Hi, the labs that buy our chamber parts keep asking for a small rotary feedthrough: you turn it by hand outside the vacuum chamber and it swings a shutter, baffle or sample stage inside. The ones they have start to leak with use, and a jammed shutter gets bent. I expect 300 a year and want the making cost under 400 euros. We're a turning and milling shop for vacuum fittings, with no brazing furnace and no money for moulds or dies, and one fitter will put these together.

It bolts to a CF16 port (ISO 3669, six M4 bolts on a 27 mm circle, copper gasket 21.25 x 16 x 2). The chambers run at 5e-9 mbar and are baked at 200 °C with everything left on. The customers' arms have a 6 mm bore with a set screw, and some also use an M3 screw 5 mm into the end of the shaft. They need at least 30 mm of shaft past the flange face. Outside, stay inside a 45 mm circle round the port axis, stick out no more than 90 mm from the flange face, and keep it under 450 g.

It has to turn endlessly both ways and carry at least 0.45 Nm, but never put more than 0.7 Nm into a jammed shutter. Gloved fingers do the turning, so no more than 40 N at the rim. Most loads are under 0.1 Nm, and then the shaft should be within 10° of what the outside shows. A setting must be able to stay put against a 1 Nm twist from outside. Arms weigh up to 300 g and the port can face any way. People push or pull the shaft with 50 N when fitting arms, and they lean on the outside with 100 N.

---

## What the brief asks of the drive

Three demands pull against each other: no leak with use, a 200 °C bake, and a torque between 0.45 and 0.7 Nm. I design the hot parts for 250 °C, so that an overshooting bake does no harm.

| Way through the wall | Sized at the brief's limits | Verdict |
|---|---|---|
| Shaft with an elastomer seal | A 100 N hand at 17 mm radius puts 1.7 Nm into a jam; the seal rubs and gives off gas | Loses |
| Bent crank in a bellows | No sliding seal, but the same 1.7 Nm unless a clutch is added; the bellows flexes every turn | Loses |
| Magnet discs either side of a flat wall | 0.45 Nm at 12 mm mean radius is 38 N of drag, with an axial pull of the same order always on a dry bearing | Loses |
| Magnet rings inside and outside a closed can | Radial pulls largely cancel; slips when overloaded | Chosen |

The only seal left to the outside air is the copper gasket.

## Poles, gap and slip

Torque follows peak × sin(pole pairs × lag). With two poles and a 0.5 Nm peak, 0.1 Nm gives asin(0.2) = 11.5° of lag, outside the 10° allowed. Four give 5.8° and six 3.8°; I take six for the closer reading. The price is that after a slip they catch again 120° on, so the scale can then read wrong. That misses the 10°, so a card in the box gives the way back: keep turning the same way against the jam until the third slip, as 3 × 120° is a full turn. If the arm comes free sooner, the shaft trails the scale by 120° for each slip, so the user counts 24 ticks from the long zero for each, against the way the thimble was turned, and takes the tick found there as the zero. If the count is lost, the arm has to be seen to set it. The card is still to be tried before release.

The 1.6 mm from magnet to magnet is made up of:

- rotor sleeve 0.32
- running gap 0.2
- can wall 0.5
- running gap 0.2
- liner 0.32
- 0.03 clearance at each magnet

With 21 mm long Sm2Co17 magnets I estimate a 0.57 Nm peak, and 0.5 with weak magnets at 100 °C. Torque scales with length, so 15 mm magnets would give about 0.41 Nm and fail.

The outer magnets are plain 7 x 3 blocks. Their edges sit 0.8 mm further out than their middles, which arc magnets would avoid. The estimate clears 0.45 Nm without arcs, so the cost aim decides for blocks.

## A can that is part of the flange

Flange, neck and can are one piece of 316L, with no weld between the vacuum and the outside air. A separate can would save bar but add a seam to weld and leak test, so cost also favours one piece.

Air pressure hardly loads the wall: 0.1 MPa × 6.25 / 0.5 = 1.3 MPa. Hands do. Leaning with 100 N on the end puts 112 N on the rear thimble bearing, and the lock can add 76 N, about 190 N in all. Over 27.5 mm, with a section modulus of 59 mm³, that is 89 MPa. A 0.3 mm wall would see about 150 MPa, too near the 170 MPa yield of annealed 316L. These sums leave out the sharp corner where the can meets the front thimble bearing's seat; its fatigue under repeated leaning must be worked out before release.

## The rotor in vacuum

The shaft runs in two open 440C bearings with a dry MoS2 film, 69.5 mm apart. A 300 g arm at the tip puts about 4.7 N on the front one and 1.7 N on the rear.

A wave washer pushes the rotor forward with about 6 N. Rotor and arm together weigh about 3.5 N, so the shaft stays seated with the port facing any way. A harder push moves it by about 0.15 mm plus the front bearing's own end play.

The shaft outgrows the front inner ring by about 0.009 mm at 250 °C, so that ring slides on with 0.01 mm clearance. Spiral rings hold it, and the rotor can come out for new bearings.

Magnets, glue and hub must not meet the vacuum. A thin cup is laser welded to the shaft at both ends, 316L to 316L. The hub is magnetic 430 stainless, pinned and free to grow inside.

## The thimble and its scale

At Ø34 the peak torque takes 0.57 / 0.017 = 34 N at the rim. At Ø26 it would take 44 N. Two greased bearings 30 mm apart carry the thimble, astride the magnets. The scale has 72 ticks at 5°, with a long zero. There are no numerals, so the user counts from zero.

## Locking without end thrust on the can

A radial thumb screw with a 7.5 mm head would reach 24.5 mm radius, outside the 45 mm circle. I set the screw parallel to the axis in a fixed collar, where its head reaches 20.3 mm.

It presses on the thimble's front face. The thimble's lip lands on a bronze washer, held by a ring on the collar's own boss, so the thrust returns to the collar. Finger torque of 0.3 Nm gives about 500 N (0.3 / (0.2 × 0.003)). Friction at 14.3 and 10.3 mm radius then holds 500 × 0.15 × 24.6 = 1.8 Nm. The lip bears on the washer on the screw's side, 4.55 mm inward of it at most, which causes the 76 N side load: 500 × 4.55 / 30.

One M3 set screw on a flat of the neck holds the collar. At 0.5 Nm it presses with about 830 N and holds about 2 Nm.

## Pieces, materials and processes

| Piece | Material | Process and what it asks |
|---|---|---|
| Body | 316L | Turned and milled; thin wall cut last, on a centre |
| Shaft | 316L | Turned and milled; both bearing seats ground in one holding |
| Hub | 430 | Reamed, hexagon milled on bright bar; flats open to the end |
| Rotor sleeve | 316L | Turned; bored while the wall is thick |
| Collar | 303 | Turned, drilled, tapped; index engraved |
| Thimble | 303 | Turned; bores in one chucking, scale engraved in one clamping |
| Cap | 303 | Turned; spigot and bearing seat in one chucking |
| Spacer | 303 | Turned, then ground to suit each stack |
| Yoke | S235, nickel plated | Turned; slots broached right through |
| Liner | Brass C360 | Turned; one plain thin wall |
| Brake washer | Phosphor bronze | Laser cut from 1 mm sheet |

At 300 a year, bar work needs no dedicated moulds or dies. Magnets, bearings, spiral rings, wave washer, spring pins and screws are bought. Laser welding and cutting, broaching, grinding and plating go beyond turning and milling, so whatever the shop can't do needs a supplier.

## Order of assembly

1. Pin the hub to the shaft, bond the inner magnets, slide on the sleeve, weld and leak test.
2. Fit the bearings and the shaft's ring. Put the wave washer, then the rotor, into the can, and wind in the retaining ring.
3. Bond the outer magnets into the yoke. Load the cap with bearing, dowel, liner, yoke and ground spacer.
4. Put the collar through the thimble's lip; add washer, ring and bearing from inside, then screw on the cap.
5. Slide this unit over the can. The brass liner keeps the brittle magnets off it. Tighten the set screw and fit the lock screw.

## Check against the brief

| Target | Verdict |
|---|---|
| CF16 port | Met: Ø34, six 4.4 holes on 27, knife edge Ø18.3, recess 21.4 for the gasket |
| 5e-9 mbar | To be tested, with a helium leak test and, after a bake, a measurement of the gas given off |
| 200 °C bake | Grease rated for 260 °C, magnets and epoxy for 300 °C; to be tested assembled |
| 6 mm arms, M3 x 5 | Met: Ø5.98, flat 10 long, thread 5.5 deep |
| 30 mm of shaft | Met: 36.5 |
| 45 mm circle, 90 mm out | Met: 40.6 over the lock screw, and 80 |
| 450 g | About 385 g, to be weighed |
| Endless turning | Met: no stops |
| 0.45 to 0.7 Nm | Estimated 0.5 to 0.57; to be tested |
| 40 N at the rim | 34 N from the estimated peak; to be tested with gloves, as the rim is smooth |
| 10° at 0.1 Nm | About 4° of lag, to be tested; missed after a slip, and possibly after refitting the thimble unit, until the scale is set right |
| Hold 1 Nm | About 1.8 Nm by calculation; friction to be tested |
| 300 g arm, any attitude | Stays seated by calculation; dry bearing wear to be tested |
| 50 N on the shaft | Smallest ring groove sees 19 MPa; bearing to be tested |
| 100 N lean | Can at about 89 MPa with the lock tight, by calculation; to be tested with its bearings |
| 400 euros | Not costed; served by the one-piece body, outer block magnets and standard bearing sizes. The special inner magnets, coated bearings and outside work need quotes first |

Trade-offs I accept:

- The lock holds the thimble, while the shaft is still held only by the field.
- The collar covers the flange bolts from behind. For a straight key, the thimble unit comes off by its one set screw, without breaking vacuum. The shaft can then swing free and catch 120° or 240° out on refitting, which misses the 10°, so the card must also tell the user to look at the arm and set the zero again.
- Each spacer is ground to fit, which costs the fitter time.

design.py (build123d, millimetres) builds the pieces and their assembly, and ends with product, the parts list, where each made piece names the folder of its shop programs. Its other words: bodies: what moves as one, the first standing still; joins: how the copies of a body hold; joints: a tree, each at 0 in the pose drawn; after: joints that move first; holds_by: the pair that keeps a setting, or hand, or load; flexible: thin and springy; stops: copies that meet at the end of a range; couples: gears, screws, belts and cables; order: each copy with the way it comes from, and how far; show: about six seconds of the product at work; stands: false if it is held, hung or bolted down; mounted: what a wall, door or bench holds; comes_out: pulls right out; part_of: the larger machine; carries: the load of its use; yearly: how many are made in a year; spec: the ratings, loads, sizes and flows of such a product.

FILE: design.py
"""Magnetically coupled rotary feedthrough on a CF16 flange, turned by hand."""
from math import copysign, cos, radians, sin, tan

from build123d import *


EDGE, LEAD, DRILL_POINT = 0.3, 0.2, 140
M2, M2_CORE, M2_PITCH, M2_CLEAR = 2, 1.6, 0.4, 2.4
M3, M3_CORE, M3_PITCH = 3, 2.5, 0.5
SLIP = 0.02  # sliding fits
END_PLAY, BOND, CORNER = 0.1, 0.05, 0.15  # of rotor and thimble; bond line; chamfer that clears a tool's nose
SNUG, HOUSED = 0.01, 0.012  # bearing seats: g6 and H7 in vacuum, where the bake swells the shaft by 0.009; N7 in the thimble

# Flange: CF16 (ISO 3669)
FACE_Z, FLANGE_D, FLANGE_T = 80, 34, 7.5
BOLTS, BOLT_D, BOLT_CIRCLE, BOLT_ANGLE = 6, 4.4, 27, 30
RECESS_D, RECESS_Z = 21.4, FACE_Z - 1.2
KNIFE_D, KNIFE_Z, KNIFE_ANGLE = 18.3, FACE_Z - 0.65, 20
FLANK_D = 19.85  # the flank runs out in a trough as wide as the tool that turns it
FLANK_Z = KNIFE_Z - (FLANK_D - KNIFE_D) / 2 * tan(radians(KNIFE_ANGLE))
KNIFE_FOOT_D = KNIFE_D - 2 * (KNIFE_Z - RECESS_Z) * tan(radians(KNIFE_ANGLE))
LEAK_W, LEAK_DEPTH = 1.5, 0.8

# Cap, thimble and collar
THIMBLE_D, CAP_H, THIMBLE_H, SEAM = 34, 7, 32.7, 0.1
THIMBLE_TOP = CAP_H + THIMBLE_H
COLLAR_Z, COLLAR_H, MOUTH = 40, 5, 0.7
TICKS, TICK_R, TICK_DEPTH, LONG_TICK, SHORT_TICK = 72, 0.2, 0.12, (0, 5), (2, 4.5)
INDEX_ANGLE, ZERO_TICK = 35, (0, 9)  # with the zero on the index, the shaft's flat faces a bolt hole
LOCK_R, LOCK_ANGLE = 14.3, 45
LOCK_L, LOCK_NECK_D, LOCK_H, LOCK_HEAD_D, LOCK_HEAD_H = 8, 6, 7.5, 12, 2.5
SET_L, SET_Z, SET_R = 8, COLLAR_Z + COLLAR_H / 2, 7.7  # one set screw, in a flat of the neck, holds collar and thimble on
SCREWS, SCREW_CIRCLE, SCREW_L, SCREW_TAP, SCREW_DRILL = 3, 28.2, 8, 4.5, 6  # cap screws
SCREW_HEAD_D, KEY_AF, SINK_D, SINK_DEPTH = 3.8, 1.5, 4.3, 2.4

# Bearings: bore, outside, width; the open ones also ball size and count
FRONT_BEARING, FRONT_Z = (6, 13, 3.5, 2, 12), 74
REAR_BEARING, REAR_Z = (4, 9, 2.5, 1.3, 9), 5  # 618/4
THIMBLE_BEARING, THIMBLE_BEARING_Z = (15, 24, 5), 31  # 6802
CAP_BEARING, CAP_BEARING_Z = (12, 18, 4), 1.5  # 6701
THIMBLE_SEAT, CAP_SEAT = THIMBLE_BEARING[1] - HOUSED, CAP_BEARING[1] - HOUSED
THIMBLE_SEAT_Z = THIMBLE_BEARING_Z + EDGE  # the outer ring stands proud of its seat, so that the spacer bears on it
FRONT_SEAT, POCKET_D = FRONT_BEARING[1] + SNUG, REAR_BEARING[1] + SLIP
WAVE_D, WAVE_BORE, WAVE_T, WAVE_FREE, WAVE_GAP, WAVES, WAVE_TURNS = 8.7, 7.3, 0.15, 2.2, 1.6, 3.5, 5  # about 6 N

# Single-turn spiral rings: bore, outside
BORE_RING, RING_T, RING_GROOVE_W = (11.8, 13.6), 0.45, 0.5  # over the front bearing's outer ring
SHAFT_RING, BOSS_RING = (5.7, 6.7), (18.4, 21.4)  # over its inner ring; under the brake washer
RING_Z = FRONT_Z + FRONT_BEARING[2]
RING_GROOVE_Z, FRONT_SEAT_Z = RING_Z + RING_T - RING_GROOVE_W, FRONT_Z - END_PLAY

# Neck and can
NECK_D, NECK_Z = 16, COLLAR_Z + 0.5
CAN_D, CAN_BORE, FLOOR_Z, END_Z, RUN_GAP = 13, 12, 7.6, 1.1, 0.2
SEAT_D, STUB_D = THIMBLE_BEARING[0] - SLIP, CAP_BEARING[0] - SLIP
STUB_Z, CAN_Z = 5.8, 6.8  # between them a cone leads the liner onto the can
POCKET_Z, POCKET_MOUTH, MOUTH_POINT, CENTRE_D = REAR_Z - WAVE_GAP, 9.8, 118, 1.8

# Lock: the screw pinches the thimble's lip on a washer that the collar's boss carries, so its thrust stays in the collar
LIP_D, LIP_Z, BRAKE_ROOM_D = 19.5, THIMBLE_TOP - 1.3, 22.4
BRAKE_ROOM_Z = THIMBLE_BEARING_Z + THIMBLE_BEARING[2]
BOSS_D, BOSS_END_D, BOSS_Z = 19, 17.5, BRAKE_ROOM_Z + END_PLAY
BRAKE_D, BRAKE_BORE, BRAKE_T = 21.8, 19.2, 1
BRAKE_Z = LIP_Z - BRAKE_T

# Coupling: six poles, north and south outward in turn; they slip at about 0.57 Nm, and at 0.5 with weak magnets at 100 C
POLES, MAGNET_L, MAGNET_Z, MAGNET_PLAY = 6, 21, 9, 0.1
INNER_ANGLE, CROWN_R, OUTER_R, OUTER_W, OUTER_T = 58, 5.45, 7.05, 7, 3
SLOT_W, SLOT_R = OUTER_W + MAGNET_PLAY, OUTER_R + OUTER_T + BOND
THIMBLE_BORE, YOKE_BORE = 24.5, 18
YOKE_D = THIMBLE_BORE - 2 * SLIP  # spacer, yoke and the cap's spigot slide in
DOWEL_D, DOWEL_L, DOWEL_DEPTH, DOWEL_R, DOWEL_ANGLE = 1.5, 5, 2.8, 10.7, 90  # keys the yoke to the cap
CAP_FLOOR, CAP_RELIEF_D, CAP_BORE = 0.8, 16.6, 18.5
SPACER_Z, SPACER_RELIEF_D, RELIEF = MAGNET_Z + MAGNET_L, 21.5, 0.4
SPACER_H = THIMBLE_BEARING_Z - SPACER_Z
LINER_BORE, LINER_D, LINER_TOP = CAN_D + 2 * RUN_GAP, 2 * OUTER_R - 3 * SLIP, THIMBLE_BEARING_Z - RELIEF
LINER_FOOT_D, LINER_FOOT_Z, SPACER_BORE = CAP_BORE - 2 * SLIP, MAGNET_Z - END_PLAY, LINER_D + 3 * SLIP

# Shaft: one piece from the rear journal to the tip
STAND_OUT, FLAT_L, FLAT_R, VENT_D, VENT_DOWN = 36.5, 10, 2.5, 1.5, 5
SHAFT_D, TIP_Z = FRONT_BEARING[0] - SLIP, FACE_Z + STAND_OUT
SHAFT_SEAT_D, JOURNAL_D = FRONT_BEARING[0] - SNUG, REAR_BEARING[0] - SNUG
SHANK_D, SHANK_Z, ABUT_D, ABUT_Z = 10, 38.5, 7.5, 72
END_TAP, END_DRILL = 5.5, 8  # no screw gets past the vent

# Hub and sleeve: the sleeve is welded to the shaft, of the same steel; the magnetic stainless hub is pinned inside and free to grow
HUB_BORE, HUB_D, HUB_AF, HUB_TOP, PIN_D, PIN_Z = 5, 8, 6.6, 35.7, 2, 33
SPINDLE_D, SPINDLE_Z, PLUG_Z = HUB_BORE - SLIP, REAR_Z + REAR_BEARING[2], 36
SLEEVE_D, SLEEVE_BORE, SLEEVE_Z, SLEEVE_TOP = CAN_BORE - 2 * RUN_GAP, 2 * CROWN_R + 3 * SLIP, 8.1, 37.5
SLEEVE_FLOOR, PLUG_D, FLATS_L = MAGNET_Z - MAGNET_PLAY, SLEEVE_BORE - SLIP, MAGNET_L + MAGNET_PLAY

UP = (Align.CENTER, Align.CENTER, Align.MIN)
DOWN = (Align.CENTER, Align.CENTER, Align.MAX)


def polar(r, angle, z=0):
    return (r * cos(radians(angle)), r * sin(radians(angle)), z)


def point_length(d, angle=DRILL_POINT):
    return d / 2 / tan(radians(angle / 2))


def outline(*corners):
    """Half section through (diameter, z) corners, to revolve about Z."""
    with BuildSketch(Plane.XZ) as half:
        with BuildLine():
            Polyline([(d / 2, z) for d, z in corners], close=True)
        make_face()
    return half.sketch


def stepped(start, *steps, point=0):
    """Half section of (diameter, to z) steps; point is the cone that a drill leaves."""
    corners = [(0, start)]
    for d, z in steps:
        corners += [(d, corners[-1][1]), (d, z)]
    return outline(*corners, (0, corners[-1][1] + point))


def centre_hole(z):
    return outline((0, z), (CENTRE_D, z), (0, z + point_length(CENTRE_D, 60)))


def rims(piece, *circles):
    """The round edges at these (diameter, z)."""
    return [e for e in piece.edges().filter_by(GeomType.CIRCLE) for d, z in circles
            if abs(2 * e.radius - d) < 1e-3 and (e.arc_center - Vector(0, 0, z)).length < 1e-3]


def scale_ticks():
    """Angles and span under the front face, for the zero, the long and the short ticks."""
    angles = [INDEX_ANGLE + k * 360 / TICKS for k in range(TICKS)]
    return (angles[:1], ZERO_TICK), (angles[2::2], LONG_TICK), (angles[1::2], SHORT_TICK)


def make_body():
    back, neck = FACE_Z - FLANGE_T, NECK_D - SLIP
    with BuildPart() as body:
        revolve(outline((0, END_Z), (STUB_D, END_Z), (STUB_D, STUB_Z), (CAN_D, CAN_Z), (0, CAN_Z)))
        revolve(stepped(CAN_Z, (CAN_D, THIMBLE_BEARING_Z), (SEAT_D, NECK_Z), (neck, back), (FLANGE_D, FACE_Z)))
        revolve(stepped(POCKET_Z, (POCKET_D, FLOOR_Z), (CAN_BORE, FRONT_SEAT_Z), (FRONT_SEAT, RING_GROOVE_Z),
                        (BORE_RING[1], RING_Z + RING_T), (FRONT_SEAT, FACE_Z)), mode=Mode.SUBTRACT)
        revolve(outline((0, RECESS_Z), (KNIFE_FOOT_D, RECESS_Z), (KNIFE_D, KNIFE_Z), (FLANK_D, FLANK_Z), (FLANK_D, RECESS_Z),
                        (RECESS_D, RECESS_Z), (RECESS_D, FACE_Z), (0, FACE_Z)), mode=Mode.SUBTRACT)
        revolve(outline((0, FLOOR_Z), (POCKET_MOUTH, FLOOR_Z), (0, FLOOR_Z - point_length(POCKET_MOUTH, MOUTH_POINT))), mode=Mode.SUBTRACT)
        revolve(centre_hole(END_Z), mode=Mode.SUBTRACT)
        chamfer(rims(body, (FLANGE_D, FACE_Z), (FLANGE_D, back), (SEAT_D, THIMBLE_BEARING_Z), (STUB_D, END_Z)), EDGE)
        chamfer(rims(body, (FRONT_SEAT, RECESS_Z)), LEAD)
        chamfer(rims(body, (neck, NECK_Z)), CORNER)
        with Locations((0, 0, FACE_Z)), PolarLocations(BOLT_CIRCLE / 2, BOLTS, BOLT_ANGLE):
            Hole(BOLT_D / 2, FLANGE_T)
        with BuildSketch(Plane.XY.offset(FACE_Z)):
            Rectangle(FLANGE_D + 1, LEAK_W)
            Circle(FLANK_D / 2, mode=Mode.SUBTRACT)
        extrude(amount=-LEAK_DEPTH, mode=Mode.SUBTRACT)
        with Locations((0, SET_R, SET_Z)):
            Box(NECK_D, NECK_D, M3, align=(Align.CENTER, Align.MIN, Align.CENTER), mode=Mode.SUBTRACT)
    return body.part


def make_shaft():
    with BuildPart() as shaft:
        revolve(stepped(REAR_Z, (JOURNAL_D, SPINDLE_Z), (SPINDLE_D, PLUG_Z), (PLUG_D, SLEEVE_TOP), (SLEEVE_D, SHANK_Z), (SHANK_D, ABUT_Z),
                        (ABUT_D, FRONT_Z), (SHAFT_SEAT_D, RING_Z), (SHAFT_RING[0], RING_Z + RING_GROOVE_W), (SHAFT_D, TIP_Z)))
        chamfer(rims(shaft, (JOURNAL_D, REAR_Z), (PLUG_D, PLUG_Z), (SHANK_D, ABUT_Z)), EDGE)
        chamfer(rims(shaft, (SHAFT_D, TIP_Z), (SPINDLE_D, SPINDLE_Z)), SEAM)
        revolve(centre_hole(REAR_Z), mode=Mode.SUBTRACT)
        revolve(stepped(TIP_Z, (M3, TIP_Z - END_TAP), (M3_CORE, TIP_Z - END_DRILL), point=-point_length(M3_CORE)), mode=Mode.SUBTRACT)
        with BuildSketch(Plane.XZ.offset(FLAT_R)), Locations((0, TIP_Z - FLAT_L / 2)):
            Rectangle(SHAFT_D, FLAT_L)
        extrude(amount=SHAFT_D, mode=Mode.SUBTRACT)
        with BuildSketch(Plane.XZ), Locations((0, TIP_Z - VENT_DOWN)):
            Circle(VENT_D / 2)
        extrude(amount=SHAFT_D, mode=Mode.SUBTRACT)
        with Locations(Plane.XZ), Locations((0, PIN_Z)):
            Hole(PIN_D / 2)
    return shaft.part


def make_hub():
    with BuildPart() as hub:
        revolve(outline((HUB_BORE, MAGNET_Z), (HUB_D, MAGNET_Z), (HUB_D, HUB_TOP), (HUB_BORE, HUB_TOP)))
        with BuildSketch(Plane.XY.offset(MAGNET_Z)):
            Circle(HUB_D)
            RegularPolygon(HUB_AF / 2, POLES, major_radius=False, rotation=180 / POLES, mode=Mode.SUBTRACT)
        extrude(amount=FLATS_L, mode=Mode.SUBTRACT)
        with Locations(Plane.XZ), Locations((0, PIN_Z)):
            Hole(PIN_D / 2)
        chamfer(rims(hub, (HUB_BORE, HUB_TOP)), EDGE)
    return hub.part


def make_sleeve():
    with BuildPart() as sleeve:
        revolve(stepped(SLEEVE_Z, (SLEEVE_D, SLEEVE_TOP)))
        revolve(stepped(SLEEVE_Z, (HUB_BORE, SLEEVE_FLOOR), (SLEEVE_BORE, SLEEVE_TOP)), mode=Mode.SUBTRACT)
        chamfer(rims(sleeve, (SLEEVE_D, SLEEVE_Z)), EDGE)
        chamfer(rims(sleeve, (SLEEVE_BORE, SLEEVE_TOP)), SEAM)
    return sleeve.part


def make_collar():
    bore, top = THIMBLE_BEARING[0], COLLAR_Z + COLLAR_H
    with BuildPart() as collar:
        revolve(stepped(BOSS_Z, (BOSS_END_D, BOSS_Z + LEAD), (BOSS_D, BRAKE_Z - RING_GROOVE_W), (BOSS_RING[0], BRAKE_Z),
                        (BOSS_D, COLLAR_Z), (THIMBLE_D, top)))
        revolve(stepped(BOSS_Z, (bore, NECK_Z), (NECK_D, top)), mode=Mode.SUBTRACT)
        chamfer(rims(collar, (NECK_D, top)), MOUTH)
        chamfer(rims(collar, (THIMBLE_D, top)), EDGE)
        chamfer(rims(collar, (THIMBLE_D, COLLAR_Z), (bore, BOSS_Z)), SEAM)
        chamfer(rims(collar, (bore, NECK_Z)), CORNER)
        with Locations(polar(LOCK_R, LOCK_ANGLE, top)):
            Hole(M3 / 2)
        with Locations(Plane((0, 0, SET_Z), z_dir=(0, 1, 0))):
            Cylinder(M3 / 2, THIMBLE_D, align=UP, mode=Mode.SUBTRACT)
        with BuildSketch(Plane.XY.offset(COLLAR_Z)), PolarLocations(THIMBLE_D / 2, 1, INDEX_ANGLE):
            RegularPolygon(TICK_DEPTH, 4)
        extrude(amount=COLLAR_H, mode=Mode.SUBTRACT)
    return collar.part


def make_brake_washer():
    with BuildPart() as washer:
        Cylinder(BRAKE_D / 2, BRAKE_T, align=UP)
        Hole(BRAKE_BORE / 2)
    return washer.part


def make_thimble():
    with BuildPart() as screw_hole:
        revolve(stepped(0, (M2, SCREW_TAP), (M2_CORE, SCREW_DRILL), point=point_length(M2_CORE)))
    with BuildPart() as thimble:
        Cylinder(THIMBLE_D / 2, THIMBLE_H, align=UP)
        revolve(stepped(0, (THIMBLE_BORE, THIMBLE_SEAT_Z - CAP_H), (THIMBLE_SEAT, BRAKE_ROOM_Z - CAP_H), (BRAKE_ROOM_D, LIP_Z - CAP_H),
                        (LIP_D, THIMBLE_H)), mode=Mode.SUBTRACT)
        chamfer(rims(thimble, (THIMBLE_D, 0), (THIMBLE_D, THIMBLE_H)), SEAM)
        chamfer(rims(thimble, (THIMBLE_BORE, 0), (LIP_D, THIMBLE_H)), LEAD)
        with PolarLocations(SCREW_CIRCLE / 2, SCREWS):
            add(screw_hole.part, mode=Mode.SUBTRACT)
        for angles, (start, end) in scale_ticks():
            with BuildSketch(Plane.XY.offset(THIMBLE_H - end)), Locations([Rot(Z=a) for a in angles]):
                with Locations((THIMBLE_D / 2 - TICK_DEPTH + TICK_R, 0)):
                    Circle(TICK_R)
            extrude(amount=end - start, mode=Mode.SUBTRACT)
    return thimble.part


def dowel_hole(z, depth):
    """A blind hole from the face at z: upward, or downward if depth is negative."""
    with BuildPart() as hole:
        revolve(stepped(z, (DOWEL_D, z + depth), point=copysign(point_length(DOWEL_D), depth)))
    return Pos(polar(DOWEL_R, DOWEL_ANGLE)) * hole.part


def make_cap():
    with BuildPart() as cap:
        revolve(stepped(0, (THIMBLE_D, CAP_H), (YOKE_D, MAGNET_Z)))
        revolve(stepped(CAP_FLOOR, (CAP_RELIEF_D, CAP_BEARING_Z), (CAP_SEAT, STUB_Z), (CAP_BORE, MAGNET_Z)), mode=Mode.SUBTRACT)
        chamfer(rims(cap, (THIMBLE_D, 0)), EDGE)
        chamfer(rims(cap, (YOKE_D, MAGNET_Z)), LEAD)
        chamfer(rims(cap, (THIMBLE_D, CAP_H)), SEAM)
        with Locations(Rot(X=180)), PolarLocations(SCREW_CIRCLE / 2, SCREWS):
            CounterBoreHole(M2_CLEAR / 2, SINK_D / 2, SINK_DEPTH)
        add(dowel_hole(MAGNET_Z, -DOWEL_DEPTH), mode=Mode.SUBTRACT)
    return cap.part


def yoke_opening():
    with BuildSketch() as opening:
        Circle(YOKE_BORE / 2)
        with PolarLocations(SLOT_R - OUTER_T / 2, POLES):
            Rectangle(OUTER_T, SLOT_W)
    return opening.sketch


def make_yoke():
    with BuildPart() as yoke:
        Cylinder(YOKE_D / 2, MAGNET_L, align=UP)
        chamfer(yoke.edges().filter_by(GeomType.CIRCLE), LEAD)
        extrude(yoke_opening(), MAGNET_L, mode=Mode.SUBTRACT)
        add(dowel_hole(0, DOWEL_DEPTH), mode=Mode.SUBTRACT)
    return yoke.part


def make_liner():
    """Rides over the can as the thimble goes on and off, so that the brittle magnets touch nothing."""
    with BuildPart() as liner:
        revolve(stepped(STUB_Z, (LINER_FOOT_D, LINER_FOOT_Z), (LINER_D, LINER_TOP)))
        Hole(LINER_BORE / 2)
    return liner.part


def make_spacer():
    with BuildPart() as spacer:
        Cylinder(YOKE_D / 2, SPACER_H, align=UP)
        revolve(stepped(0, (SPACER_BORE, SPACER_H - RELIEF), (SPACER_RELIEF_D, SPACER_H)), mode=Mode.SUBTRACT)
        chamfer(rims(spacer, (YOKE_D, SPACER_H)), LEAD)
    return spacer.part


def make_inner_magnet():
    """Keystone section: a flat foot, radial sides, and a crown round the rotor's axis."""
    with BuildPart() as magnet:
        with BuildSketch():
            Polygon((0, 0), polar(2 * CROWN_R, -INNER_ANGLE / 2), polar(2 * CROWN_R, INNER_ANGLE / 2), align=None)
            Circle(CROWN_R, mode=Mode.INTERSECT)
            split(bisect_by=Plane.YZ.offset(HUB_AF / 2 + BOND))
        extrude(amount=MAGNET_L)
    return magnet.part


def make_outer_magnet():
    with BuildPart() as magnet:
        Box(OUTER_T, OUTER_W, MAGNET_L, align=(Align.MIN, Align.CENTER, Align.MIN))
        chamfer(magnet.edges().filter_by(Axis.Z), SEAM)
    return magnet.part


def make_open_bearing(bore, outside, width, ball, balls):
    """The inner ring with its balls and cage, and the outer ring."""
    pitch = (bore + outside) / 4
    with BuildPart() as inner:  # balls and cage turn with it
        Cylinder(pitch - 0.35 * ball, width, align=UP)
        Hole(bore / 2)
        chamfer(rims(inner, (bore, 0), (bore, width)), SEAM)
        with Locations((0, 0, width / 2)):
            Torus(pitch, 0.15 * ball)
            with PolarLocations(pitch, balls, 180 / balls):
                Sphere(ball / 2)
    with BuildPart() as outer:
        Cylinder(outside / 2, width, align=UP)
        Hole(pitch + 0.35 * ball)
        chamfer(rims(outer, (outside, 0), (outside, width)), SEAM)
        with Locations((0, 0, width / 2)):
            Torus(pitch, ball / 2 + SLIP, mode=Mode.SUBTRACT)
    return inner.part, outer.part


def make_shielded_bearing(bore, outside, width):
    """The inner ring, and the outer ring with its sunk shields."""
    ring = 0.15 * (outside - bore)
    with BuildPart() as inner:
        Cylinder(bore / 2 + ring, width, align=UP)
        Hole(bore / 2)
    with BuildPart() as outer:
        Cylinder(outside / 2, width, align=UP)
        chamfer(outer.edges().filter_by(GeomType.CIRCLE), EDGE)
        revolve(stepped(0, (outside - 2 * ring, EDGE), (bore + 2 * (ring + LEAD), width - EDGE), (outside - 2 * ring, width)),
                mode=Mode.SUBTRACT)
    return inner.part, outer.part


def make_retaining_ring(bore, outside):
    with BuildPart() as ring:
        Cylinder(outside / 2, RING_T, align=UP)
        Hole(bore / 2)
        with Locations((0, outside / 2)):
            Box(bore / 5, outside, RING_T, align=UP, mode=Mode.SUBTRACT)
    return ring.part


def make_wave_washer():
    """Flat wire wound crest to crest, at its free height, so it stands 0.3 into the bearing and the floor that it presses on."""
    pitch, points = (WAVE_FREE - 2 * WAVE_T) / (WAVE_TURNS - 1), []
    for a in range(0, 360 * WAVE_TURNS + 1, 15):
        low, high = max(0, WAVE_T + pitch * (a / 360 - 1)), min(WAVE_FREE - WAVE_T, pitch * a / 360 - SLIP)
        points.append((a, low + (high - low) * sin(radians(WAVES * a / 2)) ** 2 - WAVE_FREE / 2))
    edges = [Edge.make_spline([Vector(polar(d / 2, a, z)) for a, z in points], parameters=[a for a, _ in points]) for d in (WAVE_BORE, WAVE_D)]
    with BuildPart() as washer:
        add(Solid.extrude(Face.make_surface_from_curves(*edges), (0, 0, WAVE_T)))
    return washer.part


def make_spring_pin(d, length):
    with BuildPart() as pin:
        Cylinder(d / 2, length)
        chamfer(pin.edges().filter_by(GeomType.CIRCLE), d / 10)
        Hole(0.3 * d)
        Box(d / 10, d, length, align=(Align.CENTER, Align.MIN, Align.CENTER), mode=Mode.SUBTRACT)
    return pin.part


def make_lock_screw():
    with BuildPart() as screw:
        revolve(stepped(-LOCK_L, (M3, 0), (LOCK_NECK_D, LOCK_H - LOCK_HEAD_H), (LOCK_HEAD_D, LOCK_H)))
        chamfer(rims(screw, (M3, -LOCK_L), (LOCK_HEAD_D, LOCK_H - LOCK_HEAD_H), (LOCK_HEAD_D, LOCK_H)), EDGE)
    return screw.part


def make_set_screw():
    with BuildPart() as screw:
        Cylinder(M3 / 2, SET_L, align=DOWN)
        chamfer(rims(screw, (M3, -SET_L)), EDGE)
        with BuildSketch():
            RegularPolygon(KEY_AF / 2, 6, major_radius=False)
        extrude(amount=-3, mode=Mode.SUBTRACT)
    return screw.part


def make_cap_screw():
    with BuildPart() as screw:
        revolve(stepped(-SCREW_L, (M2, 0), (SCREW_HEAD_D, M2)))
        chamfer(rims(screw, (M2, -SCREW_L), (SCREW_HEAD_D, M2)), LEAD)
        with BuildSketch(Plane.XY.offset(M2)):
            RegularPolygon(KEY_AF / 2, 6, major_radius=False)
        extrude(amount=-1.1, mode=Mode.SUBTRACT)
    return screw.part


POLE_ANGLES = [k * 360 / POLES for k in range(POLES)]
SCREW_ANGLES = [k * 360 / SCREWS for k in range(SCREWS)]

if __name__ == "__main__":
    front_inner, front_outer = make_open_bearing(*FRONT_BEARING)
    rear_inner, rear_outer = make_open_bearing(*REAR_BEARING)
    thimble_inner, thimble_outer = make_shielded_bearing(*THIMBLE_BEARING)
    cap_inner, cap_outer = make_shielded_bearing(*CAP_BEARING)
    inner_magnet, outer_magnet = make_inner_magnet(), make_outer_magnet()
    cap_screw = make_cap_screw()
    assembly = Compound(children=[
        Location() * make_body(),  # Body-1
        Location() * make_shaft(),  # Shaft-1
        Location() * make_hub(),  # Hub-1
        Pos(Z=PIN_Z) * Rot(X=90) * make_spring_pin(PIN_D, HUB_D),  # Pin-1
        *[Rot(Z=a) * Pos(Z=MAGNET_Z) * inner_magnet for a in POLE_ANGLES[::2]],  # Inner magnet north
        *[Rot(Z=a) * Pos(Z=MAGNET_Z) * inner_magnet for a in POLE_ANGLES[1::2]],  # Inner magnet south
        Location() * make_sleeve(),  # Rotor sleeve-1
        Pos(Z=FRONT_Z) * front_inner,  # Front bearing inner-1
        Pos(Z=FRONT_Z) * front_outer,  # Front bearing outer-1
        Pos(Z=RING_Z) * make_retaining_ring(*BORE_RING),  # Retaining ring-1
        Pos(Z=RING_Z) * make_retaining_ring(*SHAFT_RING),  # Shaft ring-1
        Pos(Z=REAR_Z) * rear_inner,  # Rear bearing inner-1
        Pos(Z=REAR_Z) * rear_outer,  # Rear bearing outer-1
        Pos(Z=REAR_Z - WAVE_GAP / 2) * make_wave_washer(),  # Wave washer-1
        Location() * make_collar(),  # Collar-1
        Pos(0, SET_R + SET_L, SET_Z) * Rot(X=-90) * make_set_screw(),  # Set screw-1
        Pos(Z=BRAKE_Z) * make_brake_washer(),  # Brake washer-1
        Pos(Z=BRAKE_Z - RING_T) * Rot(Z=LOCK_ANGLE + 90) * make_retaining_ring(*BOSS_RING),  # Circlip-1
        Pos(polar(LOCK_R, LOCK_ANGLE, THIMBLE_TOP + LOCK_L)) * make_lock_screw(),  # Lock screw-1
        Pos(Z=CAP_H) * make_thimble(),  # Thimble-1
        Pos(Z=THIMBLE_BEARING_Z) * thimble_inner,  # Thimble bearing inner-1
        Pos(Z=THIMBLE_BEARING_Z) * thimble_outer,  # Thimble bearing outer-1
        Pos(Z=SPACER_Z) * make_spacer(),  # Spacer-1
        Pos(Z=MAGNET_Z) * make_yoke(),  # Yoke-1
        *[Rot(Z=a) * Pos(OUTER_R, 0, MAGNET_Z) * outer_magnet for a in POLE_ANGLES],  # Outer magnet
        Location() * make_liner(),  # Liner-1
        Pos(polar(DOWEL_R, DOWEL_ANGLE, MAGNET_Z)) * make_spring_pin(DOWEL_D, DOWEL_L),  # Dowel-1
        Location() * make_cap(),  # Cap-1
        *[Pos(polar(SCREW_CIRCLE / 2, a, SINK_DEPTH)) * Rot(X=180) * cap_screw for a in SCREW_ANGLES],  # Cap screw
        Pos(Z=CAP_BEARING_Z) * cap_inner,  # Cap bearing inner-1
        Pos(Z=CAP_BEARING_Z) * cap_outer,  # Cap bearing outer-1
    ])

STEEL = "stainless steel"
FRONT = {"bought": "ball bearing 618/6 open 6x13x3.5, class P5, clearance C4, MoS2 coated", "material": "stainless steel 440C", "finish": STEEL, "grams": 1}
REAR = {"bought": "ball bearing 618/4 open 4x9x2.5, class P5, clearance C4, MoS2 coated", "material": "stainless steel 440C", "finish": STEEL, "grams": 0.35}
BAKEABLE = "heat stabilised, clearance C4, PFPE grease for 260 C"
THIMBLE = {"bought": f"ball bearing 6802 ZZ 15x24x5, {BAKEABLE}", "material": "stainless steel 440C", "finish": STEEL, "grams": 3.5}
CAP = {"bought": f"ball bearing 6701 ZZ 12x18x4, {BAKEABLE}", "material": "stainless steel 440C", "finish": STEEL, "grams": 1.5}
MAGNET = {"material": "magnet SmCo", "finish": "dark grey metal"}
KEYSTONE = "Sm2Co17 keystone magnet 21x5.3x2.1 R5.45, 1.1 T, 300 C"
SPRING = {"material": "stainless spring steel 301", "finish": STEEL}
INNER_MAGNETS = [f"Inner magnet {'south' if k % 2 else 'north'}-{k // 2 + 1}" for k in range(POLES)]
OUTER_MAGNETS = [f"Outer magnet-{k + 1}" for k in range(POLES)]
CAP_SCREWS = [f"Cap screw-{k + 1}" for k in range(SCREWS)]
ABOVE, BELOW = [0, 0, 1], [0, 0, -1]

product = {
    "name": "Magnetically coupled rotary feedthrough, CF16",
    "yearly": 300,
    "pieces": {
        "Body": {"folder": "body", "material": "stainless steel 316L", "finish": STEEL},
        "Shaft": {"folder": "shaft", "material": "stainless steel 316L", "finish": STEEL},
        "Hub": {"folder": "hub", "material": "stainless steel 430", "finish": STEEL},
        "Rotor sleeve": {"folder": "sleeve", "material": "stainless steel 316L", "finish": STEEL},
        "Collar": {"folder": "collar", "material": "stainless steel 303", "finish": STEEL},
        "Thimble": {"folder": "thimble", "material": "stainless steel 303", "finish": STEEL},
        "Cap": {"folder": "cap", "material": "stainless steel 303", "finish": STEEL},
        "Spacer": {"folder": "spacer", "material": "stainless steel 303", "finish": STEEL},
        "Yoke": {"folder": "yoke", "material": "mild steel S235", "finish": "nickel"},
        "Liner": {"folder": "liner", "material": "brass C360", "finish": "brass"},
        "Brake washer": {"folder": "brake_washer", "material": "phosphor bronze", "finish": "bronze"},
        "Inner magnet north": {"bought": f"{KEYSTONE}, north on the crown", **MAGNET, "grams": 1.5},
        "Inner magnet south": {"bought": f"{KEYSTONE}, south on the crown", **MAGNET, "grams": 1.5},
        "Outer magnet": {"bought": "Sm2Co17 block magnet 21x7x3, 1.1 T, 300 C, poles on the wide faces", **MAGNET, "grams": 3.7},
        "Front bearing inner": FRONT,
        "Front bearing outer": FRONT,
        "Rear bearing inner": REAR,
        "Rear bearing outer": REAR,
        "Thimble bearing inner": THIMBLE,
        "Thimble bearing outer": THIMBLE,
        "Cap bearing inner": CAP,
        "Cap bearing outer": CAP,
        "Retaining ring": {"bought": "spiral retaining ring for a 13 bore", **SPRING, "grams": 0.13, "flexible": True},
        "Shaft ring": {"bought": "spiral retaining ring for a 6 shaft", **SPRING, "grams": 0.03, "flexible": True},
        "Circlip": {"bought": "spiral retaining ring for a 19 shaft", **SPRING, "grams": 0.3, "flexible": True},
        "Wave washer": {"bought": "crest-to-crest bearing preload wave washer 8.7x7.3x0.15, 2.2 free, 17-7PH CH900",
                        **SPRING, "grams": 0.1, "flexible": True},
        "Pin": {"bought": "slotted spring pin ISO 8752 2x8", **SPRING, "grams": 0.13},
        "Dowel": {"bought": "slotted spring pin ISO 8752 1.5x5", **SPRING, "grams": 0.04},
        "Set screw": {"bought": "ISO4026 M3x8", "material": "stainless steel 304", "finish": STEEL},
        "Cap screw": {"bought": "ISO4762 M2x8", "material": "stainless steel 304", "finish": STEEL},
        "Lock screw": {"bought": "thumb screw DIN 464 M3x8, nickel-plated brass", "material": "brass C360", "finish": "nickel", "grams": 4,
                       "threads": [{"male": True, "d": M3, "pitch": M3_PITCH, "from": [0, 0, 0], "to": [0, 0, -LOCK_L]}]},
    },
    "bodies": {
        "body": ["Body-1"],
        "thimble": ["Thimble-1", "Cap-1", "Spacer-1", "Yoke-1", "Liner-1", "Dowel-1", "Thimble bearing outer-1", "Cap bearing outer-1",
                    *OUTER_MAGNETS, *CAP_SCREWS],
        "rotor": ["Shaft-1", "Hub-1", "Pin-1", "Rotor sleeve-1", "Shaft ring-1", "Front bearing inner-1", "Rear bearing inner-1",
                  *INNER_MAGNETS],
        "lock": ["Lock screw-1"],
    },
    "joins": [
        ["Rotor sleeve-1", "Shaft-1", "weld"],  # a pulsed-laser seam at each end, then bombed with helium and leak tested
        ["Pin-1", "Hub-1", "press"],  # spring pins are 0.2 to 0.3 larger when free, and are drawn as fitted
        ["Pin-1", "Shaft-1", "press"],
        ["Dowel-1", "Cap-1", "press"],
        ["Dowel-1", "Yoke-1", "press"],
        ["Thimble bearing outer-1", "Thimble-1", "press"],  # both outer rings ease in the bake; spacer and liner keep them in
        ["Cap bearing outer-1", "Cap-1", "press"],
        *[[magnet, "Hub-1", "glue"] for magnet in INNER_MAGNETS],  # 300 C epoxy, sealed in by the sleeve
        *[[magnet, "Yoke-1", "glue"] for magnet in OUTER_MAGNETS],  # the same epoxy, in air
    ],
    "joints": [
        {"name": "lock", "type": "screw", "on": "body", "moves": "lock", "at": polar(LOCK_R, LOCK_ANGLE, COLLAR_Z), "axis": ABOVE,
         "pitch": M3_PITCH, "range": [0, 11 * 360], "comes_out": True},
        {"name": "thimble", "type": "hinge", "on": "body", "moves": "thimble", "at": [0, 0, THIMBLE_BEARING_Z], "axis": ABOVE,
         "after": {"lock": 360}, "holds_by": ["Lock screw-1", "Thimble-1"]},
        {"name": "shaft", "type": "hinge", "on": "body", "moves": "rotor", "at": [0, 0, FRONT_Z], "axis": ABOVE},
    ],
    "stops": [{"joint": "lock", "at": 0, "between": ["Lock screw-1", "Thimble-1"]}],
    "couples": [  # no gears: the magnets' field drives through the can, lags up to 30 degrees under load, then slips
        {"follows": "shaft", "drive": "thimble", "ratio": 1, "between": ["Inner magnet north-1", "Outer magnet-1"]},
    ],
    "order": [
        {"group": "rotor", "steps": [
            {"put": ["Shaft-1"]},
            {"put": ["Hub-1"], "from": BELOW, "travel": 34},
            {"put": ["Pin-1"], "from": [0, -1, 0], "travel": 14},
            *[{"put": [magnet], "from": polar(1, a), "travel": 10} for magnet, a in zip(INNER_MAGNETS, POLE_ANGLES)],
            {"put": ["Rotor sleeve-1"], "from": BELOW, "travel": 36},
            {"put": ["Rear bearing inner-1", "Rear bearing outer-1"], "from": BELOW, "travel": 8},
            {"put": ["Front bearing inner-1", "Front bearing outer-1"], "from": ABOVE, "travel": 46},
            {"put": ["Shaft ring-1"], "from": ABOVE, "travel": 42},
        ]},
        {"group": "yoke", "steps": [
            {"put": ["Yoke-1"]},
            {"put": OUTER_MAGNETS, "from": BELOW, "travel": 24},
        ]},
        {"group": "cap", "steps": [
            {"put": ["Cap-1"]},
            {"put": ["Cap bearing inner-1", "Cap bearing outer-1"], "from": ABOVE, "travel": 12},
            {"put": ["Dowel-1"], "from": ABOVE, "travel": 6},
            {"put": ["Liner-1"], "from": ABOVE, "travel": 10},
            {"put": ["@yoke"], "from": ABOVE, "travel": 24},
            {"put": ["Spacer-1"], "from": ABOVE, "travel": 5},  # ground to take up the stack
        ]},
        {"group": "thimble", "steps": [
            {"put": ["Thimble-1"]},
            {"put": ["Collar-1"], "from": ABOVE, "travel": 8},
            {"put": ["Brake washer-1"], "from": BELOW, "travel": 36},
            {"put": ["Circlip-1"], "from": BELOW, "travel": 36},  # pushed over a cone by a tube
            {"put": ["Thimble bearing inner-1", "Thimble bearing outer-1"], "from": BELOW, "travel": 36},
            {"put": ["@cap"], "from": BELOW, "travel": 28},
            {"put": CAP_SCREWS, "from": BELOW, "travel": 14},
        ]},
        {"put": ["Body-1"]},
        {"put": ["Wave washer-1"], "from": ABOVE, "travel": 80},
        {"put": ["@rotor"], "from": ABOVE, "travel": 80},  # with the body lying level, so that the rear bearing stays on
        {"put": ["Retaining ring-1"], "from": ABOVE, "travel": 42},  # over the shaft, then wound into its groove
        {"put": ["@thimble"], "from": BELOW, "travel": 48},  # zero on the index, the shaft's flat away from the set screw
        {"put": ["Set screw-1"], "from": [0, 1, 0], "travel": 14},
        {"put": ["Lock screw-1"], "path": [[0, 0, 7], polar(15, LOCK_ANGLE)]},
    ],
    "show": [
        {"move": {"lock": 360}, "seconds": 1},
        {"move": {"thimble": 450}, "seconds": 4},
        {"move": {"lock": 0}, "seconds": 1},
    ],
    "stands": False,
    "mounted": ["Body-1"],
    "part_of": "ultra-high vacuum chamber",
    "carries": [{"on": ["Shaft-1"], "newtons": 66}],
    "spec": {
        "size": [FLANGE_D, FLANGE_D, FACE_Z + STAND_OUT],
        "mates": [["Body-1", "CF16 flange", [0, 0, FACE_Z], ABOVE], ["Shaft-1", "M3"]],
        "vacuum": ["Body-1", "Shaft-1", "Rotor sleeve-1", "Retaining ring-1", "Shaft ring-1", "Wave washer-1",
                   "Front bearing inner-1", "Front bearing outer-1", "Rear bearing inner-1", "Rear bearing outer-1"],
        "mbar": 1e-9, "bar": 1, "rpm": 1000, "grams": 385,
        "bake_c": 250,  # as assembled
        "work": [{"drive": "thimble", "by": "hand", "out": "shaft", "travel": 360, "newtons": 450}],
        "loads": [{"joint": "shaft", "newton_metres": 0.5},  # the least breakaway torque
                  {"on": "Shaft-1", "newtons": 66, "way": ABOVE},
                  {"in": "Body-1", "bar": 1}],  # the air presses from outside, on the vacuum within
    },
}
